**Kick-off: measuring robot for valve assemblies**

Our valve project needs a small Cartesian measuring robot for the bench. It brings a distance sensor to one upright, spring-loaded valve and records its shape. Today this is done by hand, and the readings depend on who takes them. We need one rig, so the yearly volume is 1.

**The valve.** It is held by its plain tail, 6 mm across and 19 mm long. Above the tail's shoulder come:
- a lower seat, 23 mm across, up to 13 mm
- the spring, 24 mm across, up to 48 mm
- an upper seat, up to 63 mm
- a plain 10 mm stem, up to 130.5 mm
- an M8 thread, up to 168 mm

**Measuring**
- Cover the whole spring and all the plain stem, all the way round, for any number of turns without rewinding.
- The optical sensor is given: body 40 × 36 × 20 mm, 70 g, range 5 to 25 mm from its nose. Later probes may weigh 0.5 kg.
- Straight moves at 50 mm/s, turning at 180 degrees/s.
- Read position on the straight moves to 0.01 mm or finer.

**Handling**
- An operator changes valves with hand tools. With the sensor withdrawn, its nose must stand at least 70 mm from the valve's axis.
- The sensor must not drop when power is cut.

**Place**
- Laboratory bench, indoors, with some dust and light oil.
- At most 600 × 250 mm on the bench and 550 mm high, at any position, not counting the cables to the cabinet.
- At most 30 kg, so that two people can move it.
- A separate cabinet, not part of this job, holds the controller and the motor drives and supplies 24 V and 48 V.

**Making**
The institute's machine shop builds it. No moulds or dies will be made for a single rig, and one fitter assembles it.

## Design

## What the valve asks of the travel

The measured zone runs from 13 to 130.5 mm above the tail's shoulder, so the lift needs at least 117.5 mm. The sensor must come within 25 mm of a stem of 5 mm radius without hitting a spring of 12 mm radius. It must then withdraw to 70 mm from the axis.

I set 129 mm of working lift and 66 mm of working reach. At full reach the nose stands 23 mm from the axis: 11 mm off the spring and 18 mm off the stem. One reach setting therefore serves the whole scan.

The loads are small. The lifted parts weigh about 2.4 kg by estimate. With a 0.5 kg probe that is 2.9 × 9.8 = 28 N.

## Who moves: valve, probe or column

| Choice | Taken | Alternative | Why it loses |
|---|---|---|---|
| Going round | The valve turns | The sensor circles the valve | Nose at 23 mm plus 7 mm of nose and 40 mm of body sweeps a 140 mm circle, and endless turns need slip rings |
| Reaching | A ram runs through the lift carriage | The column rides on a horizontal slide | That slide is 288 mm long with its drive; beside a 110 mm holder the base grows to about 400 mm, and the lift's rail and motor ride along |
| Drive | Ball screw, 2 mm lead | Toothed belt, 20 teeth of 2 mm | 40 mm a turn over 2000 counts reads 0.02 mm, which misses the target |
| Guide rods | 10 mm | 6 mm | Sag under the heaviest probe rises from 0.03 to 0.21 mm |

The sag is for 4.9 N at the nose, 151 mm from the carriage at full reach, with both rods as plain cantilevers: 4.9 × 151³ / (3 × 210,000 × 982) = 0.03 mm. Play in the bushings and the tilt of the lift rods come on top.

## One slide in two lengths

Lift and reach share one construction. Two rods stand 40 mm apart between end blocks, 219 mm apart on the lift and 156 mm on the reach. Each carriage is 80 × 80 × 30 mm and holds four ball bushings. The two carriages are bolted back to front, crossed at 90 degrees, so the whole reach frame slides as a ram.

Each screw has a matched pair of 5 mm angular contact bearings at the motor end. A small bearing at the tail is free to slide by 1 mm as the screw grows.

At each end an inductive switch trips 4 mm before the block, and rubber bumpers stand 1.5 mm proud. Even on the bumpers the nose stays 7.5 mm off the spring.

## Column and base

The base plate is 350 × 160 × 20 mm steel, to put weight low down and give solid threads. A welded pedestal, 81 mm high, lifts the slide to the valve's height. On it stands an aluminium back rail that ties the lift's end blocks together and carries the cable duct. The lower block clears the pedestal by 1 mm, so only the rail's dowels locate it.

A plywood plinth under the plate hides the junction board and the turning motor. Two steel pins, 41 and 45 mm high, stand on the plate between holder and column.

## Holding and turning the valve

An ER11 collet grips the 6 mm tail. Its spindle runs in a matched pair of sealed 20 × 42 × 12 mm bearings, 8 mm apart. The gearmotor hangs below in a bell, reaches through the plate and ends 3 mm above the plinth's cover.

A 17 mm spanner enters the 9 mm between the holder's disc and the valve's seat. A 6 mm bar, put in from behind, holds the spindle.

## Force and torque, axis by axis

A stepper of 0.4 Nm at 1.4 A gives 0.4 / 1.4 × 2π / 0.002 × 0.9 = 810 N per ampere through the screw. I allow 40 N for friction.

| Axis | Needs | Has |
|---|---|---|
| Lift | 28 N | 0.18 A × 810 − 40 = 106 N steady, about 200 N at 0.3 A |
| Lift, power off | 28 N | Brake: 0.06 × 2π / 0.002 = 188 N |
| Reach | Friction and acceleration | As the lift |
| Turn | About 0.005 Nm to reach 180 degrees/s in 0.1 s, for 0.5 kg taken as a 50 mm disc, plus bearing drag and the motor's own rotor, felt through the 100:1 gearbox | 1 Nm |

The cabinet's drives are set to hold the motors far below their rating, so a trapped tool meets about 200 N, or 230 N on the way down, and not 1,100 N. In a sudden stop the spin of rotor and screw adds to that; how much has to be worked out before release.

## How a single rig gets made

| Pieces | Material | Process and what it asks |
|---|---|---|
| Plinth, two layers | Plywood | Routed; 15 mm radii in the well |
| Plinth cover, rail cover, rating plates, gland bracket | Aluminium 5052-H32 | Laser cut; only the bracket is bent |
| Base plate | Steel S235 | Milled, blackened |
| Pedestal: foot, two cheeks, web, cap | Steel S235 | Laser cut with tenons that locate the parts for welding; seats milled afterwards |
| End blocks, carriages, back rail, head plate, cable anchor, adapters | Aluminium 6061-T6 | Milled, anodised; rod and bushing bores reamed |
| Bearing covers, bushing spacers | Aluminium 6061-T6 | Turned; the covers also milled |
| Guide rods | Hardened shaft steel | Cut to length, ends turned, one end tapped |
| Switch targets | Steel DC01 | Laser cut; steel, so that the switches see them |
| Holder body | Steel C45 | Turned, nickel-plated |
| Holder cone, disc, motor bell | Aluminium 6061-T6 | Turned |
| Spindle, pins | Steel 42CrMo4 | Turned; bearing seats ground |
| Spindle spacers | Steel C45 | Turned, then ground side by side to one length |
| Encoder caps | Acetal | Turned from bar |
| Junction board | FR4 | Etched and soldered |

Bought parts include the motors, encoders, brake, couplings, ball screws, bushings, bearings, switches, collet, plugs and sensor.

## Cables that follow the ram

The lift's leads run down the duct, through the pedestal and the plate, to the board; the holder's drop straight into the plinth. The ram's leads hang in free loops behind the column, held by P-clips at each end, and enter the duct through a grommet of 18 mm bore. The widest plug that goes through it measures 15.8 mm, so leads can be changed with their plugs on. One 11 mm cable links the board to the cabinet. The sensor's own cable hangs from the ram and goes to the cabinet.

## Assembly and service

1. Weld the pedestal and bolt the rail to it from inside the duct.
2. Build both slides complete with their motors. Leave out the lift's rod set screws.
3. Build the spindle and its drive into the cone, and lower them into the body.
4. Bolt holder and column to the plate. Fit the lift to the rail, then put in its set screws through holes in the rail and screw in its two switches.
5. Add the ram, its head and its two switches, then the board, plinth and leads.

The brake sits on the lift motor's shaft, so the lift is parked low before that motor comes off.

## Check against the brief

- **Spring and plain stem:** met. The nose's axis travels from 128 to 257 mm above the plate; the zone lies at 133.5 to 251 mm.
- **All round, without rewinding:** met, as the spindle has no stop and carries no lead. Run-out is to be tested.
- **Sensor range:** met, 11 and 18 mm.
- **0.5 kg probe:** met for strength: even all 28 N at the nose would put 14 × 191 / 43 + 7 = 69 N on a bushing rated at about 550 N. The sag at the nose, 0.03 mm from the reach rods alone, is to be tested.
- **50 mm/s:** to be tested. It asks 1,500 rpm of the steppers.
- **180 degrees/s:** to be tested.
- **Reading to 0.01 mm:** met for resolution, 2 mm / 2000 = 0.001 mm a count. True accuracy, with the screw's lead error and play, is to be tested and may call for a correction table in the controller.
- **Withdrawn nose 70 mm away:** met, 84 mm at home.
- **Valve change with hand tools:** met, with a spanner and a bar.
- **No drop:** met for holding force, 188 N against 28 N. The slip before the brake bites is to be tested.
- **Size:** met for the rig itself, 525 × 186 × 499 mm with the ram fully back. The moving loops have 64 mm behind the plinth, to be tested at both ends of travel.
- **30 kg:** about 24 kg by estimate, to be weighed.
- **Supplies:** met. The steppers run from 48 V, the rest from 24 V, the encoders through a 5 V converter that isn't in the model yet.
- **Dust and light oil:** met at the spindle, whose bearings are sealed; to be tested on the open rods and screws.
- **No moulds or dies, one fitter:** met for tooling; assembly is to be tested. The institute's shop has yet to be asked whether it can laser cut, grind, anodise and plate.

Trade-offs, and what stays open:
- The lowest 7.5 mm of the lower seat and most of the top thread are out of reach.
- Rods and screws have no bellows, so they need wiping. If the test shows that dirt still gets in, bellows must be added.
- The bearing shims are picked by hand.
- If the lift jams at full reach, 200 N at the nose puts 100 × 191 / 43 + 50 = 494 N on a bushing, close to its static rating of about 550 N. The twist from the nose, 33 mm beside the rods, comes on top, and on the way down so does the weight of 28 N. Together they can pass the rating, even before the rotor's spin is counted. This is not settled: before release the lift's 0.3 A limit must come down or the bushings must stand further apart. The bushings are also checked after a jam.
- The bolt recesses in the reach carriage leave only 1 mm to its edge.
- A bar left in the spindle is caught only by the drive's following-error trip. A holster is still needed, with a switch that blocks turning while the bar is out.

design.py (build123d, millimetres) builds the pieces and their assembly, and ends with product, the parts list, where each made piece names the folder of its shop programs. Its other words: bodies: what moves as one, the first standing still; joins: how the copies of a body hold; joints: a tree, each at 0 in the pose drawn; couples: gears, screws, belts and cables; cables: drawn only; order: each copy with the way it comes from, and how far; show: about six seconds of the product at work; yearly: how many are made in a year; spec: the ratings, loads, sizes and flows of such a product; turn: leaves its place by turning; drives: what moves each axis; tools: tool points with their payload; unit: two parts of one bought reducer or screw; tolerances: datums, sizes and fits that matter, by piece. Part 1 of 3:

FILE: design.py
"""Measuring rig for valve assemblies: two crossed twin-rod screw slides bring a probe to a valve in a turning holder."""

import math
from collections import namedtuple
from dataclasses import dataclass
from functools import cache

from build123d import *


# ---------------------------------------------------------------- standard sizes
PITCH = {2: 0.4, 2.5: 0.45, 3: 0.5, 4: 0.7, 5: 0.8, 6: 1, 8: 1.25}  # ISO 261, coarse
TAP_DRILL = {2: 1.6, 2.5: 2.05, 3: 2.5, 4: 3.3, 5: 4.2, 6: 5, 8: 6.8}
CLEAR = {2: 2.4, 2.5: 2.9, 3: 3.4, 4: 4.5, 5: 5.5, 6: 6.6, 8: 9}  # ISO 273, medium
CAP_HEAD = {2: (3.8, 1.5), 3: (5.5, 2.5), 4: (7, 3), 5: (8.5, 4), 6: (10, 5), 8: (13, 6)}  # ISO 4762: head, key
COUNTERBORE = {3: 6.2, 4: 8, 5: 10, 6: 11}
FLAT_HEAD = 2.24  # ISO 10642, in diameters
DRILL_POINT = 118
LEAD_IN = 0.3
PILOT_PLAY = 0.05
DOWEL_PRESS, JOURNAL_PRESS, RING_PLAY = 0.01, 0.005, 0.01  # m6 in H7, k5, H7
SHIM_T, SHIM_PLAY = 0.2, 0.1  # picked at assembly, so that the outer rings are nipped by 0.02 to 0.05
HUB_PLAY = 0.03  # for retaining compound

# ---------------------------------------------------------------- plinth
FOOT_D, FOOT_H = 20, 3
FEET = [(x, y) for x in (-175, 175) for y in (-77, 77)]
PLINTH_L, PLINTH_W, PLINTH_R, PLINTH_EDGE = 382, 186, 3, 2
PLINTH_LOWER, PLINTH_UPPER = 18, 25
WELL_L, WELL_W, WELL_R = 304, 100, 15  # for the wiring and the key of the holder's bolts
LID_L, LID_W, LID_T, LID_R, LID_PLAY = 330, 140, 3, 15, 0.4
LID_SCREWS = [(x, y) for x in (-130, 0, 130) for y in (-60, 60)]
PLINTH_DOWELS, PLINTH_DOWEL_D, PLINTH_DOWEL_L, PLINTH_DOWEL_IN = [(-174, 40), (174, -40)], 8, 30, 13
TRUNK_D, TRUNK_Y, TRUNK_Z = 11, -5, 27
TRUNK_WAY_W, TRUNK_WAY_H = 18, 15  # open below, so that the trunk is laid in with its gland and plugs on
PLINTH_SEAM = FOOT_H + PLINTH_LOWER
PLINTH_TOP = PLINTH_SEAM + PLINTH_UPPER

# ---------------------------------------------------------------- base plate
PLATE_L, PLATE_W, PLATE_T, PLATE_R = 350, 160, 20, 1
PLATE_SCREWS = [(x, y) for x in (-166, 166) for y in (-70, 70)]
PLATE_SINK = 10.4
PLATE_TOP = PLINTH_TOP + PLATE_T
PIN_D, PIN_TIP, PIN_TAPER = 7, 5, 3
SHORT_PIN_AT, SHORT_PIN_H = (-39, 12), 41
LONG_PIN_AT, LONG_PIN_H = (-12, -12), 45
BASE_DOWEL_D, BASE_DOWEL_L, BASE_DOWEL_IN = 5, 20, 11
PIN_SHANK_L, PIN_CHAMFER = 11, 0.8
RISER_D, RISER_Y = 26, 27  # cable hole under the pedestal

# ---------------------------------------------------------------- junction board and gland
BOARD_L, BOARD_W, BOARD_T, BOARD_R, BOARD_X = 110, 90, 1.6, 3, -18
BOARD_HOLES, BOARD_HOLE_D = [(x, y) for x in (-50, 50) for y in (-40, 40)], 3.2
BOARD_SPACER_D, BOARD_SPACER_H = 6, 6
XH_PITCH, XH_END, XH_W, XH_H, XH_FLOOR, XH_WALL, XH_MATED = 2.5, 2.45, 5.75, 7, 2, 0.8, 9.8  # JST XH
SOCKETS = {  # ways, x, y
    "Z motor": (6, 22, -36), "X motor": (6, 22, -25), "brake": (2, 16, -14), "C drive": (7, -24, -18),
    "Z encoder": (5, -6, 14), "X encoder": (5, -6, 2),
    "C home": (3, -38, 26), "Z top": (3, -20, 38), "Z bottom": (3, -6, 32), "X in": (3, 10, 38), "X out": (3, 26, 32)}
TRUNK_SOCKETS = {"Trunk": (20, 14), "Power": (14, -21)}  # Molex Micro-Fit 3.0, one for the signals and one for the drives: ways, y
TRUNK_PITCH, TRUNK_SOCKET_END, TRUNK_SOCKET_L, TRUNK_SOCKET_H = 3, 3.325, 9.9, 7.4
TRUNK_PLUG_L, TRUNK_PLUG_IN, TRUNK_WALL, PLUG_GRIP = 14, 7, 0.8, 0.04
TRUNK_PEG_D, TRUNK_PEG_END, TRUNK_PEG_IN = 3, 2.15, 4.6
BRACKET_X, BRACKET_W, BRACKET_FOOT, BRACKET_DROP, BRACKET_T, BRACKET_BEND = 114, 34, 24, 35, 2, 2
BRACKET_SCREWS = [(-16, -10), (-16, 10)]
GLAND_THREAD, GLAND_PITCH, GLAND_HOLE = 20, 1.5, 20.3  # EN 60423, M20 x 1.5

# ---------------------------------------------------------------- pedestal
COLUMN_X = 101
SOLE_W, SOLE_FRONT, SOLE_BACK, SOLE_T, SOLE_R = 116, -50, 72, 10, 2
SOLE_BOLT_X, SOLE_BOLT_Y, SOLE_BOLT_SEAT = 49, 50, 6.5
SOLE_MID = (SOLE_FRONT + SOLE_BACK) / 2
SOLE_BOLTS = [(i * SOLE_BOLT_X, SOLE_MID + j * SOLE_BOLT_Y) for i in (-1, 1) for j in (-1, 1)]
SOLE_DOWELS = [(i * SOLE_BOLT_X, SOLE_MID) for i in (-1, 1)]
CHEEK_T, CHEEK_H, CHEEK_GAP, CHEEK_EDGE = 12, 63, 48, 3
CHEEK_TOE, CHEEK_TOE_H, CHEEK_TOE_R = -44, 8, 6
CHEEK_FRONT, CHEEK_KNEE, CHEEK_KNEE_R = -21, 28, 25
CHEEK_BACK, CHEEK_HEEL = 44, 62
TENON_FROM, TENON_TO, TENON_H, TENON_PLAY = -32, -8, 6, 0.1
WEB_Y, WEB_T, WEB_TENON = 6, 10, 20
SOLE_WINDOW_W, SOLE_WINDOW_TO = 26, 40  # for the cables
CAP_W, CAP_FRONT, CAP_BACK, CAP_T = 76, -23, 46, 8
PEDESTAL_TOP = PLATE_TOP + SOLE_T + CHEEK_H + CAP_T

# ---------------------------------------------------------------- slides: z along the screw, y to the back
SLIDE_W, BLOCK_D, BLOCK_R = 80, 30, 0.8
TAIL_BLOCK_T, MOTOR_BLOCK_T = 14, 23
Z_SPAN, X_SPAN = 219, 156  # between the end blocks
Z_GAP, X_GAP = 13, 10  # from tail block to carriage, as it stands
TAIL_GAP = 1  # under the Z tail block, which only the rail's dowels locate
TRIP = 4  # from carriage to block where the switch trips; the controller keeps to 5, and from full speed the slide stops within 0.7
SLIDE_Y = -10
BLOCK_BOLT_X, BLOCK_BOLT_EDGE, BOLT_SEAT = 33, 7, 7
BLOCK_DOWEL_X, BLOCK_DOWEL_D, BLOCK_DOWEL_L = 26, 3, 8
ROD_D, ROD_X = 10, 20
ROD_SEAT, ROD_PLAY, ROD_CHAMFER = 11, 0.02, 0.8
ROD_SCREW, ROD_SCREW_L, ROD_THREAD_L = 4, 12, 11  # draws the rod into the tail block
Z_ROD_SHORT = 0.6  # at the motor end: the rail's dowels space the Z blocks, while the X blocks bottom on their rods
ROD_GROOVE_AT, ROD_GROOVE_W, ROD_GROOVE_D = 5.5, 4, 9.4  # for the set screw
BUMPER_X, BUMPER_D, BUMPER_IN, BUMPER_OUT = 33.5, 6, 3, 1.5
SWITCH_D, SWITCH_FINE, SWITCH_L, SWITCH_NUT_FLATS, SWITCH_NUT_T = 5, 0.5, 15, 8, 2.5  # IEC 60947-5-2 barrel
SWITCH_AT, SWITCH_GAP = 5, 0.8  # from the block's inner face; the gap is set on the thread, within the assured 1.2
TARGET_T, TARGET_IN, TARGET_W, TARGET_BODY, TARGET_PLAY = 1.5, 0.2, 10, 60, 0.1  # a steel strip in the carriage's back
TONGUE_W, TONGUE_OUT, TARGET_SCREW_AT = 6, SWITCH_AT + TRIP, 15  # its tongues pass across the faces of the switches
TONGUE_WAY_W, TONGUE_WAY_L, TONGUE_WAY_DEEP, TONGUE_WAY_R = 12, 11, 4, 2.6
LABEL_L, LABEL_H, LABEL_T, LABEL_R, LABEL_AT = 42, 18, 0.3, 1, 10.5
CARRIAGE_L, CARRIAGE_BOLT, CARRIAGE_R = 80, 34, 2
CARRIAGE_FRONT, CARRIAGE_BACK = 16, 14
CARRIAGE_DOWEL_D, CARRIAGE_DOWEL_L, CARRIAGE_DOWELS = 4, 10, [(0, -34), (14, 34)]
BUSHING_D, BUSHING_L = 19, 29  # LM10UU
BUSHING_SPACER_D, BUSHING_SPACER_BORE, BUSHING_SPACER_L = 18.8, 12, 14
CIRCLIP_GROOVE_D, CIRCLIP_GROOVE_W, CIRCLIP_T = 20, 1.1, 1  # DIN 472, 19 x 1
CIRCLIP_AT = BUSHING_SPACER_L / 2 + BUSHING_L
SCREW_D, SCREW_LEAD, SCREW_TRACK = 6, 2, 0.6
SCREW_NECK_D = 4.7  # run-out of the ball track, under its root
NUT_D, NUT_L, NUT_FLANGE_D, NUT_FLANGE_W, NUT_FLANGE_T, NUT_SCREW_Y = 12, 16, 24, 16, 4, 9  # ball nut 0602
NUT_BORE, NUT_POCKET_W, NUT_POCKET_L, NUT_POCKET_DEEP, NUT_POCKET_R = 12.1, 17, 25, 7.5, 4.5
FIXED_BORE, FIXED_D, FIXED_W, FIXED_SHOULDER = 5, 16, 5, 12.5  # bearing 725, a matched pair with light preload, back to back
FLOAT_BORE, FLOAT_D, FLOAT_W, FLOAT_RELIEF_D = 4, 13, 5, 10  # bearing 624
FLOAT_ROOM = 1  # the outer ring slides in its seat as the screw grows
SCREW_COLLAR_D, SCREW_COLLAR_T, SCREW_END_D, SCREW_END_FLAT, SCREW_END, SCREW_FINE = 8, 3, 4, 1.6, 40, 0.5
LOCKNUT_D, LOCKNUT_FLATS, LOCKNUT_T, LOCKNUT_NOSE_D, LOCKNUT_NOSE = 12, 10, 5, 7.5, 2.5
COVER_W, COVER_T, COVER_R, COVER_KEY_HOLE = 38, 6, 1, 3
COVER_BORE, COVER_SPIGOT, COVER_PILOT = 13, 1.8, 1.5
COVER_SCREWS = [(i * 15, j * 10.5) for i in (-1, 1) for j in (-1, 1)]
ADAPTER_W, ADAPTER_R, ADAPTER_L, ADAPTER_FLANGE_T, ADAPTER_KEY_HOLE = 38, 1.5, 38, 8, 3.4
ADAPTER_BORE, BRAKE_POCKET_D, BRAKE_POCKET = 18, 27, 16
BRAKE_LEAD_AT, BRAKE_SLOT = 4, 5  # the lead goes down an open slot with the brake
BRAKE_HUB_PLAY = 0.05  # the hub slides on the shaft and is driven by its flat
BRAKE_D, BRAKE_L, BRAKE_SCREW_X, BRAKE_SCREW_SEAT = 26, 14, 11, 11.5
COUPLING_D, COUPLING_L, COUPLING_AT, COUPLING_SCREWS = 16, 19, 31.5, (5.5, 15)
MOTOR_FLANGE, MOTOR_FLANGE_T, MOTOR_FLANGE_R, MOTOR_D, MOTOR_L = 55, 5, 4, 53, 39
MOTOR_PILOT_D, MOTOR_PILOT_H, MOTOR_BOLT_PITCH, MOTOR_SHAFT_D, MOTOR_SHAFT_L, MOTOR_FLAT = 38.1, 1.6, 47.14, 6.35, 24, 2.6  # NEMA 23
MOTOR_RECESS = 2
MOTOR_BOLTS = [(i * MOTOR_BOLT_PITCH / 2, j * MOTOR_BOLT_PITCH / 2) for i in (-1, 1) for j in (-1, 1)]
MOTOR_BOSS_D, MOTOR_BOSS_H, MOTOR_REAR_D, MOTOR_REAR_L, ROTOR_D = 34, 1, 5, 6.5, 27
ENCODER_D, ENCODER_H, ENCODER_EAR_X, ENCODER_EAR_T = 22, 8, 13.5, 2
HOOD_H, HOOD_EDGE = 12, 1.2
HOOD_ROOM, HOOD_SCREW_X, HOOD_SCREW_SEAT, HOOD_NOTCH_W, HOOD_NOTCH_H = 10, 21.5, 5, 5, 7.5
FIXED_AT = MOTOR_BLOCK_T - COVER_SPIGOT - SHIM_T - 2 * FIXED_W
ADAPTER_AT = MOTOR_BLOCK_T + COVER_T
MOTOR_AT = ADAPTER_AT + ADAPTER_L
LOCK_SCREW_AT = MOTOR_BLOCK_T + COVER_T / 2
Z_TAIL_AT = PEDESTAL_TOP + TAIL_GAP + TAIL_BLOCK_T
Z_BLOCK_AT = Z_TAIL_AT + Z_SPAN
RAM_Z = Z_TAIL_AT + Z_GAP + CARRIAGE_L / 2
RAM_Y = SLIDE_Y - CARRIAGE_FRONT - CARRIAGE_BACK
X_TAIL_AT = COLUMN_X - CARRIAGE_L / 2 - X_GAP
X_BLOCK_AT = X_TAIL_AT + X_SPAN
RAM_BACK = RAM_Y + BLOCK_D / 2
LIFT_RANGE = [BUMPER_OUT - Z_GAP, Z_SPAN - CARRIAGE_L - Z_GAP - BUMPER_OUT]  # from bumper to bumper
REACH_RANGE = [BUMPER_OUT - X_GAP, X_SPAN - CARRIAGE_L - X_GAP - BUMPER_OUT]

# ---------------------------------------------------------------- back rail
RAIL_L, RAIL_D, RAIL_Y = TAIL_GAP + TAIL_BLOCK_T + Z_SPAN + MOTOR_BLOCK_T, 30, SLIDE_Y + BLOCK_D / 2
DUCT_W, DUCT_DEEP, DUCT_WIDE, DUCT_R = 18, 20, 58, 6.5  # cable duct
RAIL_FOOT, RAIL_HEAD, ROD_KEY_HOLE = 22, 12, 4.5  # the rail's bolts stand in the duct and go down through its foot
RAIL_BOLTS, RAIL_DOWELS, RAIL_DOWEL_D, RAIL_DOWEL_L = [(-16, 20), (16, 20)], [(-32, 23), (32, 23)], 4, 10
RAIL_COVER_W, RAIL_COVER_L, RAIL_COVER_T, RAIL_COVER_R = 76, 252, 1.5, 3
RAIL_COVER_SCREWS = [(x, RAIL_L / 2 + z) for x in (-33, 33) for z in (-94, -20, 94)]
GROMMET_AT, GROMMET_HOLE, GROMMET_BORE, GROMMET_D, GROMMET_LIP = (15, 76), 22, 18, 27, 2  # the plugs pass through it
CLIP_W, CLIP_T, CLIP_REACH, SMALL_CLIP, BUNDLE_CLIP_D, LARGE_CLIP = 9, 0.8, 11, 6, 7, 8  # each 0.5 under its bundle

# ---------------------------------------------------------------- head and cable anchor
HEAD_L, HEAD_STRAIGHT, HEAD_TIP, HEAD_R = 73, 27, 26, 1
HEAD_T = 8
PROBE_H, PROBE_R, PROBE_DROP = 36, 1, 9
PROBE_L, PROBE_W, PROBE_OUTLET, PROBE_OUTLET_L = 40, 20, (-6, 10), 4
NOSE_D, NOSE_L, NOSE_DROP = 12, 7, 13
PROBE_SCREWS = [(10, -3), (32, 11)]  # from the probe's face and middle
PROBE_X, PROBE_Y = X_TAIL_AT - HEAD_L, RAM_BACK + HEAD_T + PROBE_W / 2
ANCHOR_T, ANCHOR_CLIP, HEAD_CLIP = 8, (5, 22), (-25, -17)

# ---------------------------------------------------------------- holder: z from the top of the base plate
HOLDER_X, HOLDER_Y = -113, PROBE_Y
HOLDER_D, BODY_H, CONE_H, CONE_LAND, CONE_TOP_D = 110, 76, 31, 1, 50
BODY_BORE, BODY_FLOOR, BODY_HOLE, BODY_PILOT_D, BODY_PILOT_H = 70, 8, 50, 60, 3
BODY_BOLT_R, BODY_BOLT_SEAT, CONE_BOLT_R, CONE_BOLT_SEAT = 45, 7, 42, 43
CONE_TOP = BODY_H + CONE_H
CONE_SPIGOT, CONE_LIP, CONE_MOUTH = 7, 4, 36
MAIN_BORE, MAIN_D, MAIN_W = 20, 42, 12  # bearing 7004, a matched pair with light preload, back to back
SPACER_L, INNER_SPACER_D = 8, 26  # both spacers are ground side by side to one length within 0.002, which keeps the pair's preload
SPACER_BAND = 0.005  # on the length that they share
UPPER_BEARING = CONE_TOP - CONE_LIP - MAIN_W
LOWER_BEARING = UPPER_BEARING - SPACER_L - MAIN_W
DISC_T, DISC_GAP, DISC_BORE = 4, 0.5, 19.6
DISC_SKIRT_D, DISC_SKIRT, DISC_SCREW, DISC_SCREW_X = 35, 3, 2.5, 13.5
KM_D, KM_T, KM_PITCH, KM_RING_T, KM_OVER = 32, 9.6, 1, 3, 2.4  # GUK 20, with a nylon ring; the thread stands out of it
SPINDLE_COLLAR_D, SPINDLE_COLLAR_T, SPINDLE_THREAD_L, SPINDLE_RELIEF_D, SPINDLE_RELIEF_W = 32, 3.5, 11.5, 18.4, 2
INDEX_D, INDEX_L, INDEX_FLAT = 18, 10, 6.5  # the home switch drops out as the flat comes by
LOCK_D, LOCK_DEEP, BELL_LOCK_D, BODY_LOCK_D = 6.1, 12, 6.5, 7  # a 6 mm tommy bar, put in from behind, holds the spindle against the spanner
HOME_SEAT_D, HOME_SEAT = 11, 0.8  # for the home switch's nut
STUB_D, STUB_L, STUB_FLAT, STUB_FLAT_L = 8, 13, 3.5, 10
ER_MOUTH, ER_ANGLE, ER_BORE, ER_THREAD, ER_PITCH, ER_NOSE, ER_DEEP = 11, 8, 8, 14, 0.75, 8, 20  # DIN 6499, ER11
ER_RELIEF_D, ER_RELIEF_W = 12.8, 1.6
ER_NUT_D, ER_NUT_FLATS, ER_NUT_H = 19, 17, 11.3  # form A, for an open spanner from the side; it can go 2.2 further, and the collet's range takes 1.8
ER_L, ER_OUT, ER_FACE_D, ER_CONE_H, ER_CONE_ANGLE = 18, 5.5, 9.5, 1.5, 30
ER_GROOVE_D, ER_GROOVE_AT, ER_GROOVE_W, ER_TAPER_AT, ER_RING_PLAY = 10.4, 1.8, 1.3, 3.7, 0.1  # the nut's ring draws the collet out by its groove
SPINDLE_THREAD_AT = LOWER_BEARING - KM_T - KM_OVER
INDEX_AT, LOCK_AT = SPINDLE_THREAD_AT - INDEX_L, SPINDLE_THREAD_AT - INDEX_L / 2
SPINDLE_BOTTOM, SPINDLE_TOP = INDEX_AT - STUB_L, CONE_TOP + ER_NOSE
COLLET_FACE = SPINDLE_TOP + ER_OUT
BELL_AT, BELL_D, BELL_FLOOR, BELL_FLANGE_D, BELL_FLANGE_T, BELL_BOLT_R, BELL_KEY_HOLE = 15, 44, 4, 64, 6, 27, 6
BELL_SEAT = BODY_H - CONE_SPIGOT
GEARMOTOR_D, GEARBOX_L, GEARMOTOR_L, GEAR_PILOT_D, GEAR_PILOT_H, GEAR_BOLT_R, GEAR_SHAFT_L = 36, 33, 72, 22, 2, 14, 18
DRIVE_COUPLING_D, DRIVE_COUPLING_L, DRIVE_COUPLING_AT, DRIVE_COUPLING_SCREWS = 20, 25, 23, (5, 19)

# ---------------------------------------------------------------- valve: z from the collet's face
STEM_D, STEM_L, STEM_THREAD, STEM_TOP_TURNS = 10, 168, 8, 30
STEM_TAIL_D, STEM_TAIL_L = 6, 19
SEAT_D, LOWER_SEAT_H, UPPER_SEAT_H = 23, 13, 15
SEAT_SPIGOT_D, SEAT_SPIGOT_H = 17.6, 3
SPRING_D, SPRING_WIRE, SPRING_L, SPRING_COILS, SPRING_END_COILS = 24, 2.8, 35, 3.5, 1
STEM_SHOULDER = LOWER_SEAT_H + SPRING_L + UPPER_SEAT_H

# ---------------------------------------------------------------- features
WAYS = {"+X": (1, 0, 0), "-X": (-1, 0, 0), "+Y": (0, 1, 0), "-Y": (0, -1, 0), "+Z": (0, 0, 1), "-Z": (0, 0, -1)}
STANDING = (Align.CENTER, Align.CENTER, Align.MIN)
HANGING = (Align.CENTER, Align.CENTER, Align.MAX)


@dataclass
class Holes:
    """Like holes in the face that looks toward "up". kind: drill, flat (flat-bottomed), tap, ream or bore."""
    name: str
    kind: str
    d: float
    depth: float
    up: str
    at: list
    through: bool = False
    head: tuple = None  # counterbore: diameter, depth
    sink: float = 0  # 90 degree countersink: diameter
    lead: float = LEAD_IN
    fine: float = 0  # pitch of a fine thread
    flat_floor: bool = False  # under a blind thread, where a drill's point has no room

    @property
    def pitch(self):
        return self.fine or PITCH[self.d]

    @property
    def core(self):
        """The tapping drill."""
        return self.d - self.fine if self.fine else TAP_DRILL[self.d]

    @property
    def drilled(self):
        """The depth of the full drill diameter."""
        return self.depth + 2 * self.pitch if self.kind == "tap" and not self.through else self.depth

    @property
    def mouth(self):
        return self.sink or (self.head[0] if self.head else self.d) + 2 * self.lead


def point_length(d):
    return d / 2 / math.tan(math.radians(DRILL_POINT / 2))


def section(points):
    """A half section (r, z) to revolve about Z."""
    points = [p for k, p in enumerate(points) if math.dist(p, points[k - 1]) > 1e-6]
    return Face(Wire.make_polygon([(r, 0, z) for r, z in points]))


def broken(points):
    """A profile (r, z) in which each corner (r, z, c) is chamfered by c."""
    out = []
    for k, p in enumerate(points):
        if len(p) == 2:
            out.append(p)
            continue
        for q in (points[k - 1], points[(k + 1) % len(points)]):
            share = p[2] / math.dist(p[:2], q[:2])
            out.append((p[0] + (q[0] - p[0]) * share, p[1] + (q[1] - p[1]) * share))
    return out


def sleeve(bore, d, z0, z1, c=LEAD_IN):
    return broken([(bore / 2, z0, c), (d / 2, z0, c), (d / 2, z1, c), (bore / 2, z1, c)])


def turn(profile, mode=Mode.ADD):
    revolve(section(profile), Axis.Z, mode=mode)


def facing(point, way):
    """At a point, with z toward a named way."""
    return Location(Plane(origin=point, z_dir=WAYS[way]))


def drill(*groups):
    """Cuts groups of holes in the piece that is being built."""
    for h in groups:
        r = h.d / 2
        wide = h.head[0] / 2 if h.head else r
        side = [(0, 0), (h.mouth / 2, 0), (wide, wide - h.mouth / 2)]
        if h.head:
            side += [(wide, -h.head[1]), (r, -h.head[1])]
        side.append((r, -h.depth))
        if h.through or h.kind not in ("tap", "drill"):
            side.append((0, -h.depth))
        else:
            core = h.core if h.kind == "tap" else h.d
            side += [(core / 2, -h.depth), (core / 2, -h.drilled), (0, -h.drilled - (0 if h.flat_floor else point_length(core)))]
        cutter = Solid.revolve(section(side), 360, Axis.Z)
        add([cutter.moved(facing(p, h.up)) for p in h.at], mode=Mode.SUBTRACT)


def rect(length, width, r, x=0, y=0):
    """The corners (x, y, radius) of a rectangle."""
    return [(x + i * length / 2, y + j * width / 2, r) for i, j in ((-1, -1), (1, -1), (1, 1), (-1, 1))]


def outline(corners, plane=Plane.XY):
    """A sketch from corners (x, y, radius)."""
    with BuildSketch() as sketch:
        Polygon(*[c[:2] for c in corners], align=None)
        for x, y, r in corners:
            if r:
                fillet(sketch.vertices().sort_by_distance((x, y, 0))[0], r)
    return plane * sketch.sketch


def ring_of(r, count, start=0):
    return [(r * math.cos(a := math.radians(start + k * 360 / count)), r * math.sin(a)) for k in range(count)]


def on(points, z):
    return [(x, y, z) for x, y in points]


def pair(x, y, z):
    return [(-x, y, z), (x, y, z)]


def upright(y):
    """The plane of x and z at y; it looks to the front."""
    return Plane.XZ.offset(-y)


# ---------------------------------------------------------------- plinth
PLINTH_OUTLINE = rect(PLINTH_L, PLINTH_W, PLINTH_R)
WELL = rect(WELL_L, WELL_W, WELL_R)
LID_OUTLINE = rect(LID_L, LID_W, LID_R)
LID_REBATE = rect(LID_L + 2 * LID_PLAY, LID_W + 2 * LID_PLAY, LID_R + LID_PLAY)
TRUNK_WAY = rect(PLINTH_L / 2, TRUNK_WAY_W, 0, (WELL_L + PLINTH_L) / 4, TRUNK_Y)
PLINTH_BOTTOM_HOLES = [
    Holes("Pilots of the plate screws", "drill", 3.5, PLINTH_LOWER, "-Z", on(PLATE_SCREWS, 0), True, lead=0),
    Holes("Dowel holes", "flat", PLINTH_DOWEL_D, PLINTH_LOWER, "-Z", on(PLINTH_DOWELS, 0), True, lead=0),
    Holes("Pilots of the cover screws", "drill", 2.1, 11, "-Z", on(LID_SCREWS, LID_T), lead=0)]
PLINTH_TOP_HOLES = [
    Holes("Pilots of the plate screws", "drill", 3.5, PLINTH_UPPER, "-Z", on(PLATE_SCREWS, 0), True, lead=0),
    Holes("Dowel holes", "flat", PLINTH_DOWEL_D, PLINTH_DOWEL_IN, "-Z", on(PLINTH_DOWELS, 0), lead=0)]
LID_HOLES = Holes("Screw holes", "drill", CLEAR[3], LID_T, "-Z", on(LID_SCREWS, 0), True, sink=6.2)


def make_plinth_bottom():
    with BuildPart() as part:
        extrude(outline(PLINTH_OUTLINE), PLINTH_LOWER)
        fillet(part.edges().group_by(Axis.Z)[0], PLINTH_EDGE)
        extrude(outline(WELL), PLINTH_LOWER, mode=Mode.SUBTRACT)
        extrude(outline(LID_REBATE), LID_T, mode=Mode.SUBTRACT)
        extrude(outline(TRUNK_WAY), PLINTH_LOWER, mode=Mode.SUBTRACT)
        drill(*PLINTH_BOTTOM_HOLES)
    return part.part


def make_plinth_top():
    with BuildPart() as part:
        extrude(outline(PLINTH_OUTLINE), PLINTH_UPPER)
        fillet(part.edges().group_by(Axis.Z)[-1], PLINTH_EDGE)
        extrude(outline(WELL), PLINTH_UPPER, mode=Mode.SUBTRACT)
        extrude(outline(TRUNK_WAY), TRUNK_WAY_H, mode=Mode.SUBTRACT)
        drill(*PLINTH_TOP_HOLES)
    return part.part


def make_plinth_cover():
    with BuildPart() as part:
        extrude(outline(LID_OUTLINE), LID_T)
        drill(LID_HOLES)
    return part.part


def trunk_row(ways):
    """From the first to the last pin of a row."""
    return (ways / 2 - 1) * TRUNK_PITCH


def make_junction_board():
    with BuildPart() as part:
        extrude(outline(rect(BOARD_L, BOARD_W, BOARD_R)), BOARD_T)
        with Locations(*BOARD_HOLES):
            Cylinder(BOARD_HOLE_D / 2, BOARD_T, align=STANDING, mode=Mode.SUBTRACT)
        for ways, y in TRUNK_SOCKETS.values():
            with Locations((BOARD_L / 2 - TRUNK_PEG_IN, y)), GridLocations(0, trunk_row(ways) - 2 * TRUNK_PEG_END, 1, 2):
                Cylinder(TRUNK_PEG_D / 2, BOARD_T, align=STANDING, mode=Mode.SUBTRACT)
    return part.part


def make_gland_bracket():
    """The foot lies under z = 0; the leg hangs down, with its outer face at x = 0."""
    t, r = BRACKET_T, BRACKET_BEND
    angle = [(-BRACKET_FOOT, 0, 0), (-BRACKET_FOOT, -t, 0), (-t, -t, r), (-t, -BRACKET_DROP, 0), (0, -BRACKET_DROP, 0), (0, 0, r + t)]
    with BuildPart() as part:
        extrude(outline(angle, Plane.XZ), BRACKET_W / 2, both=True)
        drill(Holes("Screw holes", "drill", CLEAR[4], t, "+Z", on(BRACKET_SCREWS, 0), True, lead=0),
              Holes("Gland hole", "drill", GLAND_HOLE, t, "+X", [(0, 0, TRUNK_Z - PLINTH_TOP)], True, lead=0))
    return part.part


# ---------------------------------------------------------------- base plate and pins
BODY_BOLTS, CONE_BOLTS = ring_of(BODY_BOLT_R, 4, 45), ring_of(CONE_BOLT_R, 3)
PLATE_OUTLINE = rect(PLATE_L, PLATE_W, PLATE_R)
PIN_HOLES = Holes("Pin holes", "ream", PIN_D + HUB_PLAY, PIN_SHANK_L, "+Z", on([SHORT_PIN_AT, LONG_PIN_AT], 0))
PLATE_HOLES = [
    Holes("Plinth screws", "drill", CLEAR[5], PLATE_T, "+Z", on(PLATE_SCREWS, 0), True, sink=PLATE_SINK),
    Holes("Pedestal threads", "tap", 6, 14.5, "+Z", [(COLUMN_X + x, y, 0) for x, y in SOLE_BOLTS]),
    Holes("Dowel holes", "ream", BASE_DOWEL_D - DOWEL_PRESS, BASE_DOWEL_IN, "+Z", [(COLUMN_X + x, y, 0) for x, y in SOLE_DOWELS]),
    Holes("Holder seat", "bore", BODY_PILOT_D, PLATE_T, "+Z", [(HOLDER_X, HOLDER_Y, 0)], True, lead=0.5),
    Holes("Cable hole", "flat", RISER_D, PLATE_T, "+Z", [(COLUMN_X, RISER_Y, 0)], True, lead=1),
    Holes("Holder bolts", "drill", CLEAR[6], PLATE_T, "-Z", [(HOLDER_X + x, HOLDER_Y + y, -PLATE_T) for x, y in BODY_BOLTS], True, (COUNTERBORE[6], BODY_BOLT_SEAT)),
    Holes("Board threads", "tap", 3, 10, "-Z", [(BOARD_X + x, y, -PLATE_T) for x, y in BOARD_HOLES]),
    Holes("Bracket threads", "tap", 4, 10, "-Z", [(BRACKET_X + x, TRUNK_Y + y, -PLATE_T) for x, y in BRACKET_SCREWS])]


def make_base_plate():
    with BuildPart() as part:
        extrude(outline(PLATE_OUTLINE), -PLATE_T)
        drill(*PLATE_HOLES, PIN_HOLES)
    return part.part


def pin_profile(height):
    return broken([(0, -PIN_SHANK_L), (PIN_D / 2, -PIN_SHANK_L, PIN_CHAMFER), (PIN_D / 2, height - PIN_TAPER), (PIN_TIP / 2, height), (0, height)])


def make_short_pin():
    with BuildPart() as part:
        turn(pin_profile(SHORT_PIN_H))
    return part.part


def make_long_pin():
    with BuildPart() as part:
        turn(pin_profile(LONG_PIN_H))
    return part.part


# ---------------------------------------------------------------- pedestal
CHEEK_X = (CHEEK_GAP + CHEEK_T) / 2
SOLE_OUTLINE = rect(SOLE_W, SOLE_BACK - SOLE_FRONT, SOLE_R, 0, SOLE_MID)
CHEEK_MORTISES = [rect(CHEEK_T + 2 * TENON_PLAY, TENON_TO - TENON_FROM + 2 * TENON_PLAY, 0, i * CHEEK_X, (TENON_FROM + TENON_TO) / 2) for i in (-1, 1)]
CAP_OUTLINE = rect(CAP_W, CAP_BACK - CAP_FRONT, SOLE_R, 0, (CAP_FRONT + CAP_BACK) / 2)
CHEEK_NOSE = [(CHEEK_FRONT, CHEEK_H, 0), (CHEEK_FRONT, CHEEK_KNEE, CHEEK_KNEE_R), (CHEEK_TOE, CHEEK_TOE_H, CHEEK_TOE_R), (CHEEK_TOE, 0, 0)]
CHEEK_OUTLINE = CHEEK_NOSE + [
    (TENON_FROM, 0, 0), (TENON_FROM, -TENON_H, 0), (TENON_TO, -TENON_H, 0), (TENON_TO, 0, 0),
    (CHEEK_HEEL, 0, 0), (CHEEK_HEEL, CHEEK_TOE_H, CHEEK_TOE_R), (CHEEK_BACK, CHEEK_KNEE, CHEEK_KNEE_R), (CHEEK_BACK, CHEEK_H, 0)]
SOLE_HOLES = [
    Holes("Bolt holes", "drill", CLEAR[6], SOLE_T, "+Z", on(SOLE_BOLTS, SOLE_T), True, (COUNTERBORE[6], SOLE_BOLT_SEAT)),
    Holes("Dowel holes", "ream", BASE_DOWEL_D + ROD_PLAY, SOLE_T, "-Z", on(SOLE_DOWELS, 0), True)]
CAP_HOLES = [
    Holes("Rail threads", "tap", 8, CAP_T, "+Z", [(x, RAIL_Y + y, CAP_T) for x, y in RAIL_BOLTS], True),
    Holes("Dowel holes", "ream", RAIL_DOWEL_D - DOWEL_PRESS, RAIL_DOWEL_L / 2, "+Z", [(x, RAIL_Y + y, CAP_T) for x, y in RAIL_DOWELS])]


def mirrored(half):
    """An outline from its right half."""
    return half + [(-x, y, r) for x, y, r in reversed(half)]


def web_slot(width, to):
    """The mortise of the web's tenon, with the cable way behind it."""
    tenon, behind = WEB_TENON / 2 + TENON_PLAY, WEB_Y + WEB_T + TENON_PLAY
    return mirrored([(tenon, WEB_Y - TENON_PLAY, 0), (tenon, behind, 0), (width / 2, behind, 0), (width / 2, to, 3)])


SOLE_WINDOW, CAP_SLOT = web_slot(SOLE_WINDOW_W, SOLE_WINDOW_TO), web_slot(DUCT_W, RAIL_Y + RAIL_D)
WEB_OUTLINE = mirrored([(WEB_TENON / 2, -TENON_H, 0), (WEB_TENON / 2, 0, 0), (CHEEK_GAP / 2, 0, 0),
                        (CHEEK_GAP / 2, CHEEK_H, 0), (WEB_TENON / 2, CHEEK_H, 0), (WEB_TENON / 2, CHEEK_H + TENON_H, 0)])


def make_pedestal_foot():
    with BuildPart() as part:
        extrude(outline(SOLE_OUTLINE), SOLE_T)
        for cut in (*CHEEK_MORTISES, SOLE_WINDOW):
            extrude(outline(cut), SOLE_T, mode=Mode.SUBTRACT)
        drill(*SOLE_HOLES)
    return part.part


def make_pedestal_cheek():
    with BuildPart() as part:
        extrude(outline(CHEEK_OUTLINE), CHEEK_T)
        faces = part.edges().group_by(Axis.Z)
        fillet([e for e in faces[0] + faces[-1] if e.center().X < CHEEK_FRONT + 0.1 and e.center().Y > 0.1], CHEEK_EDGE)
    return part.part


def make_pedestal_web():
    with BuildPart() as part:
        extrude(outline(WEB_OUTLINE), WEB_T)
    return part.part


def make_pedestal_cap():
    with BuildPart() as part:
        extrude(outline(CAP_OUTLINE), CAP_T)
        extrude(outline(CAP_SLOT), CAP_T, mode=Mode.SUBTRACT)
        drill(*CAP_HOLES)
    return part.part


# ---------------------------------------------------------------- back rail
RAIL_OUTLINE = rect(SLIDE_W, RAIL_L, BLOCK_R, 0, RAIL_L / 2)
DUCT_THROAT = rect(DUCT_W, RAIL_L, 0, 0, RAIL_L / 2)
DUCT_ROOM = rect(DUCT_WIDE, RAIL_L - RAIL_FOOT - RAIL_HEAD, DUCT_R, 0, (RAIL_L + RAIL_FOOT - RAIL_HEAD) / 2)
RAIL_WEB = RAIL_D - DUCT_DEEP
RAIL_ROWS = (TAIL_GAP + BLOCK_BOLT_EDGE, RAIL_L - BLOCK_BOLT_EDGE)
RAIL_SWITCHES = (TAIL_GAP + TAIL_BLOCK_T - SWITCH_AT, RAIL_L - MOTOR_BLOCK_T + SWITCH_AT)
RAIL_HOLES = [
    Holes("Block threads", "tap", 5, 13.5, "-Y", [p for z in RAIL_ROWS for p in pair(BLOCK_BOLT_X, 0, z)]),
    Holes("Block dowels", "ream", BLOCK_DOWEL_D + ROD_PLAY, BLOCK_DOWEL_L / 2 + 1, "-Y", [p for z in RAIL_ROWS for p in pair(BLOCK_DOWEL_X, 0, z)]),
    Holes("Switch threads", "tap", SWITCH_D, RAIL_WEB, "-Y", [(0, 0, z) for z in RAIL_SWITCHES], True, fine=SWITCH_FINE),
    Holes("Key holes for the rods' set screws", "drill", ROD_KEY_HOLE, RAIL_WEB, "-Y", pair(ROD_X, 0, RAIL_L - MOTOR_BLOCK_T + ROD_SEAT - ROD_GROOVE_AT), True),
    Holes("Cover threads", "tap", 3, 8, "+Y", [(x, RAIL_D, z) for x, z in RAIL_COVER_SCREWS]),
    Holes("Foot bolts", "drill", CLEAR[8], RAIL_FOOT, "-Z", on(RAIL_BOLTS, 0), True),
    Holes("Foot dowels", "ream", RAIL_DOWEL_D + ROD_PLAY, RAIL_DOWEL_L / 2 + 1, "-Z", on(RAIL_DOWELS, 0)),
    Holes("Driver holes over the foot bolts", "drill", CLEAR[8], RAIL_HEAD, "+Z", on(RAIL_BOLTS, RAIL_L), True)]
RAIL_COVER_OUTLINE = rect(RAIL_COVER_W, RAIL_COVER_L, RAIL_COVER_R, 0, RAIL_L / 2)


def make_back_rail():
    with BuildPart() as part:
        extrude(outline(RAIL_OUTLINE, upright(RAIL_D)), RAIL_D)
        for duct in (DUCT_THROAT, DUCT_ROOM):
            extrude(outline(duct, upright(RAIL_D)), DUCT_DEEP, mode=Mode.SUBTRACT)
        drill(*RAIL_HOLES)
    return part.part


def make_rail_cover():
    with BuildPart() as part:
        extrude(outline(RAIL_COVER_OUTLINE), RAIL_COVER_T)
        with Locations(*RAIL_COVER_SCREWS):
            Cylinder(CLEAR[3] / 2, RAIL_COVER_T, align=STANDING, mode=Mode.SUBTRACT)
        with Locations(GROMMET_AT):
            Cylinder(GROMMET_HOLE / 2, RAIL_COVER_T, align=STANDING, mode=Mode.SUBTRACT)
    return part.part


# ---------------------------------------------------------------- end blocks: z = 0 faces the carriage
BACK = BLOCK_D / 2
TONGUE_WAY = rect(TONGUE_WAY_W, 2 * TONGUE_WAY_L, TONGUE_WAY_R)


def block_outline(thickness):
    return rect(SLIDE_W, thickness, BLOCK_R, 0, thickness / 2)


def block_holes(thickness):
    row = thickness - BLOCK_BOLT_EDGE
    return [
        Holes("Bolt holes", "drill", CLEAR[5], BLOCK_D, "-Y", pair(BLOCK_BOLT_X, -BACK, row), True, (COUNTERBORE[5], BOLT_SEAT)),
        Holes("Dowel holes", "ream", BLOCK_DOWEL_D - DOWEL_PRESS, BLOCK_DOWEL_L / 2, "+Y", pair(BLOCK_DOWEL_X, BACK, row)),
        Holes("Rod seats", "ream", ROD_D + ROD_PLAY, ROD_SEAT, "-Z", pair(ROD_X, 0, 0), lead=0.5),
        Holes("Bumper holes", "flat", BUMPER_D, BUMPER_IN, "-Z", pair(BUMPER_X, 0, 0))]


TAIL_BLOCK_HOLES = block_holes(TAIL_BLOCK_T) + [
    Holes("Rod screws", "drill", CLEAR[ROD_SCREW], TAIL_BLOCK_T - ROD_SEAT, "+Z", pair(ROD_X, 0, TAIL_BLOCK_T), True, sink=FLAT_HEAD * ROD_SCREW),
    Holes("Journal relief", "drill", FLOAT_RELIEF_D, TAIL_BLOCK_T, "+Z", [(0, 0, TAIL_BLOCK_T)], True),
    Holes("Bearing seat", "bore", FLOAT_D + RING_PLAY, FLOAT_W + FLOAT_ROOM, "-Z", [(0, 0, 0)])]
MOTOR_BLOCK_HOLES = block_holes(MOTOR_BLOCK_T) + [
    Holes("Rod set screws", "tap", 4, BACK - ROD_D / 4, "+Y", pair(ROD_X, BACK, ROD_SEAT - ROD_GROOVE_AT), True),
    Holes("Screw passage", "drill", FIXED_SHOULDER, MOTOR_BLOCK_T, "-Z", [(0, 0, 0)], True),
    Holes("Bearing seat", "bore", FIXED_D, MOTOR_BLOCK_T - FIXED_AT, "+Z", [(0, 0, MOTOR_BLOCK_T)], lead=0.5),
    Holes("Adapter threads", "tap", 3, 10, "+Z", on(COVER_SCREWS, MOTOR_BLOCK_T))]


def end_block(thickness, holes):
    with BuildPart() as part:
        extrude(outline(block_outline(thickness), upright(BACK)), BLOCK_D)
        extrude(outline(TONGUE_WAY, upright(BACK)), TONGUE_WAY_DEEP, mode=Mode.SUBTRACT)
        drill(*holes)
    return part.part


def make_tail_block():
    return end_block(TAIL_BLOCK_T, TAIL_BLOCK_HOLES)


def make_motor_block():
    return end_block(MOTOR_BLOCK_T, MOTOR_BLOCK_HOLES)


LABEL_OUTLINE = rect(LABEL_L, LABEL_H, LABEL_R)


def make_rating_plate():
    with BuildPart() as part:
        extrude(outline(LABEL_OUTLINE), LABEL_T)
    return part.part


# ---------------------------------------------------------------- guides and carriages
ROD_HOLE = Holes("End thread", "tap", ROD_SCREW, ROD_THREAD_L, "-Z", [(0, 0, 0)])


def rod_length(span, short):
    return span + 2 * ROD_SEAT - short


def guide_rod(span, short=0):
    """The tail end is z = 0."""
    groove = rod_length(span, 0) - ROD_GROOVE_AT
    with BuildPart() as part:
        Cylinder(ROD_D / 2, rod_length(span, short), align=STANDING)
        chamfer(part.edges().filter_by(GeomType.CIRCLE), ROD_CHAMFER)
        turn(sleeve(ROD_GROOVE_D, 2 * ROD_D, groove - ROD_GROOVE_W / 2, groove + ROD_GROOVE_W / 2, 0), Mode.SUBTRACT)
        drill(ROD_HOLE)
    return part.part


def make_z_rod():
    return guide_rod(Z_SPAN, Z_ROD_SHORT)


def make_x_rod():
    return guide_rod(X_SPAN)


CARRIAGE_END = CARRIAGE_L / 2
CARRIAGE_OUTLINE = rect(SLIDE_W, CARRIAGE_L, CARRIAGE_R)
NUT_POCKET = rect(NUT_POCKET_W, 1.5 * NUT_POCKET_L, NUT_POCKET_R, 0, NUT_POCKET_L / 4)  # open to the back
TARGET_FLOOR = CARRIAGE_BACK - TARGET_IN - TARGET_T
TARGET_GROOVE = rect(TARGET_W + 2 * TARGET_PLAY, CARRIAGE_L, 0)
TARGET_SCREWS = [(0, j * TARGET_SCREW_AT) for j in (-1, 1)]
NUT_AT = CARRIAGE_END - NUT_POCKET_DEEP
CARRIAGE_BOLTS = [p for z in (-CARRIAGE_BOLT, CARRIAGE_BOLT) for p in pair(CARRIAGE_BOLT, -CARRIAGE_FRONT, z)]
CARRIAGE_HOLES = [
    Holes("Bushing bores", "ream", BUSHING_D, CARRIAGE_L, "+Z", pair(ROD_X, 0, CARRIAGE_END), True, lead=0.5),
    Holes("Ball nut bore", "drill", NUT_BORE, CARRIAGE_END + NUT_AT, "+Z", [(0, 0, NUT_AT)], True),
    Holes("Ball nut threads", "tap", 3, 7, "+Z", [(0, j * NUT_SCREW_Y, NUT_AT) for j in (-1, 1)], lead=0.2),
    Holes("Target threads", "tap", 2, 7, "+Y", [(x, TARGET_FLOOR, z) for x, z in TARGET_SCREWS], True, lead=0.2),
    Holes("Far mouths of the bushing bores", "mouth", BUSHING_D, 1, "-Z", pair(ROD_X, 0, -CARRIAGE_END), lead=0.5)]
Z_CARRIAGE_HOLES = CARRIAGE_HOLES + [
    Holes("Cross bolt threads", "tap", 5, 13.5, "-Y", CARRIAGE_BOLTS),
    Holes("Dowel holes", "ream", CARRIAGE_DOWEL_D - DOWEL_PRESS, CARRIAGE_DOWEL_L / 2, "-Y", [(x, -CARRIAGE_FRONT, z) for x, z in CARRIAGE_DOWELS])]
X_CARRIAGE_HOLES = CARRIAGE_HOLES + [
    Holes("Cross bolt holes", "drill", CLEAR[5], CARRIAGE_FRONT + CARRIAGE_BACK, "-Y", CARRIAGE_BOLTS, True, (COUNTERBORE[5], BOLT_SEAT), lead=0.1),
    Holes("Dowel holes", "ream", CARRIAGE_DOWEL_D + ROD_PLAY, CARRIAGE_DOWEL_L / 2 + 1, "+Y", [(-z, CARRIAGE_BACK, x) for x, z in CARRIAGE_DOWELS])]


def carriage(holes):
    with BuildPart() as part:
        extrude(outline(CARRIAGE_OUTLINE, upright(CARRIAGE_BACK)), CARRIAGE_FRONT + CARRIAGE_BACK)
        extrude(outline(TARGET_GROOVE, upright(CARRIAGE_BACK)), CARRIAGE_BACK - TARGET_FLOOR, mode=Mode.SUBTRACT)
        extrude(outline(NUT_POCKET, Plane.XY.offset(NUT_AT)), NUT_POCKET_DEEP, mode=Mode.SUBTRACT)
        drill(*holes)
        with Locations(*[p for end in (-1, 1) for p in pair(ROD_X, 0, end * (CIRCLIP_AT + CIRCLIP_GROOVE_W / 2))]):
            Cylinder(CIRCLIP_GROOVE_D / 2, CIRCLIP_GROOVE_W, mode=Mode.SUBTRACT)
    return part.part


def make_z_carriage():
    return carriage(Z_CARRIAGE_HOLES)


def make_x_carriage():
    return carriage(X_CARRIAGE_HOLES)


TARGET_END = [(TARGET_W / 2, TARGET_BODY / 2, 1), (TONGUE_W / 2, (TARGET_BODY + TARGET_W - TONGUE_W) / 2, 1), (TONGUE_W / 2, CARRIAGE_END + TONGUE_OUT, 0.5)]
TARGET_OUTLINE = mirrored([(x, -y, r) for x, y, r in reversed(TARGET_END)] + TARGET_END)
TARGET_HOLES = Holes("Screw holes", "drill", CLEAR[2], TARGET_T, "+Z", on(TARGET_SCREWS, TARGET_T), True, sink=FLAT_HEAD * 2)


def make_switch_target():
    with BuildPart() as part:
        extrude(outline(TARGET_OUTLINE), TARGET_T)
        drill(TARGET_HOLES)
    return part.part


BUSHING_SPACER = sleeve(BUSHING_SPACER_BORE, BUSHING_SPACER_D, -BUSHING_SPACER_L / 2, BUSHING_SPACER_L / 2, 0.5)


def make_bushing_spacer():
    with BuildPart() as part:
        turn(BUSHING_SPACER)
    return part.part


# ---------------------------------------------------------------- drive end
COVER_OUTLINE = rect(COVER_W, BLOCK_D, COVER_R)
COVER_SPIGOT_D, COVER_PILOT_D = FIXED_D - PILOT_PLAY, ADAPTER_BORE - PILOT_PLAY
COVER_HOLES = [
    Holes("Locknut room", "drill", COVER_BORE, COVER_PILOT + COVER_T + COVER_SPIGOT, "+Z", [(0, 0, COVER_T + COVER_PILOT)], True),
    Holes("Screw holes", "drill", CLEAR[3], COVER_T, "+Z", on(COVER_SCREWS, COVER_T), True),
    Holes("Key hole for the locknut's set screws", "drill", COVER_KEY_HOLE, BLOCK_D, "-Y", [(0, -BACK, COVER_T / 2)], True, lead=0)]
ADAPTER_OUTLINE = rect(ADAPTER_W, ADAPTER_W, ADAPTER_R)
FLANGE_OUTLINE = rect(MOTOR_FLANGE, MOTOR_FLANGE, MOTOR_FLANGE_R)
ADAPTER_NECK, BRAKE_FLOOR = ADAPTER_L - ADAPTER_FLANGE_T, ADAPTER_L - BRAKE_POCKET
KEY_HOLES = [COUPLING_AT + z - ADAPTER_AT for z in COUPLING_SCREWS]

ADAPTER_HOLES = [
    Holes("Coupling room", "bore", ADAPTER_BORE, BRAKE_FLOOR, "-Z", [(0, 0, 0)], True, lead=0.5),
    Holes("Motor seat", "bore", MOTOR_PILOT_D + PILOT_PLAY, MOTOR_RECESS, "+Z", [(0, 0, ADAPTER_L)]),
    Holes("Brake room", "flat", BRAKE_POCKET_D, BRAKE_POCKET - MOTOR_RECESS, "+Z", [(0, 0, ADAPTER_L - MOTOR_RECESS)]),
    Holes("Brake threads", "tap", 2, 5.5, "+Z", pair(BRAKE_SCREW_X, 0, BRAKE_FLOOR), lead=0),
    Holes("Screw holes", "drill", CLEAR[3], ADAPTER_L, "+Z", on(COVER_SCREWS, ADAPTER_L), True, (COUNTERBORE[3], ADAPTER_FLANGE_T), lead=0),
    Holes("Motor bolts", "drill", CLEAR[4], ADAPTER_FLANGE_T, "+Z", on(MOTOR_BOLTS, ADAPTER_L), True, lead=0.2),
    Holes("Front key hole", "drill", ADAPTER_KEY_HOLE, ADAPTER_W / 3, "-Y", [(0, -ADAPTER_W / 2, KEY_HOLES[0])], True, lead=0),
    Holes("Rear key hole", "drill", ADAPTER_KEY_HOLE, ADAPTER_W / 3, "+Y", [(0, ADAPTER_W / 2, KEY_HOLES[1])], True, lead=0)]
HOOD_PROFILE = broken([(MOTOR_BOSS_D / 2 + PILOT_PLAY, 0, LEAD_IN), (MOTOR_D / 2, 0, LEAD_IN), (MOTOR_D / 2, HOOD_H, HOOD_EDGE), (0, HOOD_H),
                       (0, HOOD_ROOM), (MOTOR_BOSS_D / 2 + PILOT_PLAY, HOOD_ROOM)])
HOOD_NOTCH = rect(HOOD_NOTCH_W, MOTOR_D / 2, 0, 0, (MOTOR_D + MOTOR_BOSS_D) / 4)
HOOD_HOLES = [Holes("Screw holes", "drill", CLEAR[3], HOOD_H, "+Z", pair(HOOD_SCREW_X, 0, HOOD_H), True, (COUNTERBORE[3], HOOD_SCREW_SEAT), lead=0)]


def make_bearing_cover():
    with BuildPart() as part:
        extrude(outline(COVER_OUTLINE), COVER_T)
        Cylinder(COVER_SPIGOT_D / 2, COVER_SPIGOT, align=HANGING)
        with Locations((0, 0, COVER_T)):
            Cylinder(COVER_PILOT_D / 2, COVER_PILOT, align=STANDING)
        levels = part.edges().group_by(Axis.Z)
        chamfer(levels[0] + levels[-1], LEAD_IN)
        drill(*COVER_HOLES)
    return part.part


def make_motor_adapter():
    with BuildPart() as part:
        extrude(outline(ADAPTER_OUTLINE), ADAPTER_NECK)
        extrude(outline(FLANGE_OUTLINE, Plane.XY.offset(ADAPTER_NECK)), ADAPTER_FLANGE_T)
        drill(*ADAPTER_HOLES)
        with BuildSketch(upright(MOTOR_FLANGE / 2)):
            with Locations((0, ADAPTER_L)):
                SlotCenterToCenter(2 * (BRAKE_POCKET - BRAKE_LEAD_AT), BRAKE_SLOT, rotation=90)
        extrude(amount=(MOTOR_FLANGE - BRAKE_D) / 2, mode=Mode.SUBTRACT)
    return part.part


def make_encoder_cap():
    with BuildPart() as part:
        turn(HOOD_PROFILE)
        extrude(outline(HOOD_NOTCH), HOOD_NOTCH_H, mode=Mode.SUBTRACT)
        drill(*HOOD_HOLES)
    return part.part


# ---------------------------------------------------------------- head and anchor: x = 0 faces the carriage, y = 0 lies on the end block
HEAD_OUTLINE = [(0, -SLIDE_W / 2, BLOCK_R), (0, SLIDE_W / 2, BLOCK_R), (-HEAD_STRAIGHT, SLIDE_W / 2, HEAD_R), (-HEAD_L, HEAD_TIP / 2, HEAD_R),
                (-HEAD_L, -HEAD_TIP / 2, HEAD_R), (-HEAD_STRAIGHT, -SLIDE_W / 2, HEAD_R)]
ANCHOR_OUTLINE = rect(MOTOR_BLOCK_T, SLIDE_W, BLOCK_R, MOTOR_BLOCK_T / 2)


def backing_holes(row, side, thickness):
    """What a plate on the back of an end block needs."""
    return [
        Holes("Block threads", "tap", 5, thickness, "-Y", [(side * row, 0, j * BLOCK_BOLT_X) for j in (-1, 1)], True),
        Holes("Block dowels", "ream", BLOCK_DOWEL_D + ROD_PLAY, thickness, "-Y", [(side * row, 0, j * BLOCK_DOWEL_X) for j in (-1, 1)], True),
        Holes("Switch thread", "tap", SWITCH_D, thickness, "+Y", [(side * SWITCH_AT, thickness, 0)], True, fine=SWITCH_FINE)]


HEAD_HOLES = backing_holes(TAIL_BLOCK_T - BLOCK_BOLT_EDGE, -1, HEAD_T) + [
    Holes("Probe threads", "tap", 3, 5.8, "+Y", [(x - HEAD_L, HEAD_T, z - PROBE_DROP) for x, z in PROBE_SCREWS], flat_floor=True),
    Holes("Clip thread", "tap", 3, 5.8, "+Y", [(HEAD_CLIP[0], HEAD_T, HEAD_CLIP[1])], flat_floor=True)]
ANCHOR_HOLES = backing_holes(MOTOR_BLOCK_T - BLOCK_BOLT_EDGE, 1, ANCHOR_T) + [
    Holes("Clip thread", "tap", 3, ANCHOR_T, "+Y", [(ANCHOR_CLIP[0], ANCHOR_T, ANCHOR_CLIP[1])], True)]


def make_head_plate():
    with BuildPart() as part:
        extrude(outline(HEAD_OUTLINE, upright(HEAD_T)), HEAD_T)
        drill(*HEAD_HOLES)
    return part.part


def make_cable_anchor():
    with BuildPart() as part:
        extrude(outline(ANCHOR_OUTLINE, upright(ANCHOR_T)), ANCHOR_T)
        drill(*ANCHOR_HOLES)
    return part.part


# ---------------------------------------------------------------- holder
BELL_BOLTS, GEAR_BOLTS = ring_of(BELL_BOLT_R, 4, 45), ring_of(GEAR_BOLT_R, 4, 45)
BODY_PROFILE = broken([
    (BODY_HOLE / 2, -BODY_PILOT_H, 0.5), ((BODY_PILOT_D - PILOT_PLAY) / 2, -BODY_PILOT_H, 0.8), ((BODY_PILOT_D - PILOT_PLAY) / 2, 0), (HOLDER_D / 2, 0, 0.5),
    (HOLDER_D / 2, BODY_H, LEAD_IN), (BODY_BORE / 2, BODY_H, 1), (BODY_BORE / 2, BODY_FLOOR), (BODY_HOLE / 2, BODY_FLOOR)])
BODY_HOLES = [
    Holes("Foot threads", "tap", 6, 14, "-Z", on(BODY_BOLTS, 0)),
    Holes("Cone bolts", "drill", CLEAR[4], BODY_H - CONE_BOLT_SEAT, "+Z", on(CONE_BOLTS, BODY_H), True),
    Holes("Wells of the cone bolts", "flat", COUNTERBORE[4], CONE_BOLT_SEAT, "-Z", on(CONE_BOLTS, 0)),
    Holes("Hole for the tommy bar", "drill", BODY_LOCK_D, (HOLDER_D - BODY_BORE) / 2 + 1, "+Y", [(0, HOLDER_D / 2, LOCK_AT)], True, lead=0.5)]
CONE_PROFILE = broken([
    (MAIN_D / 2, BELL_SEAT, 0.8), ((BODY_BORE - PILOT_PLAY) / 2, BELL_SEAT, 0.8), ((BODY_BORE - PILOT_PLAY) / 2, BODY_H), (HOLDER_D / 2, BODY_H),
    (HOLDER_D / 2, BODY_H + CONE_LAND), (CONE_TOP_D / 2, CONE_TOP), (CONE_MOUTH / 2, CONE_TOP, 0.5), (CONE_MOUTH / 2, CONE_TOP - CONE_LIP), (MAIN_D / 2, CONE_TOP - CONE_LIP)])
CONE_HOLES = [
    Holes("Body threads", "tap", 4, 8, "-Z", on(CONE_BOLTS, BODY_H)),
    Holes("Bell threads", "tap", 4, 11.5, "-Z", on(BELL_BOLTS, BELL_SEAT))]
DISC_UNDER, DISC_TOP = CONE_TOP + DISC_GAP, CONE_TOP + DISC_GAP + DISC_T
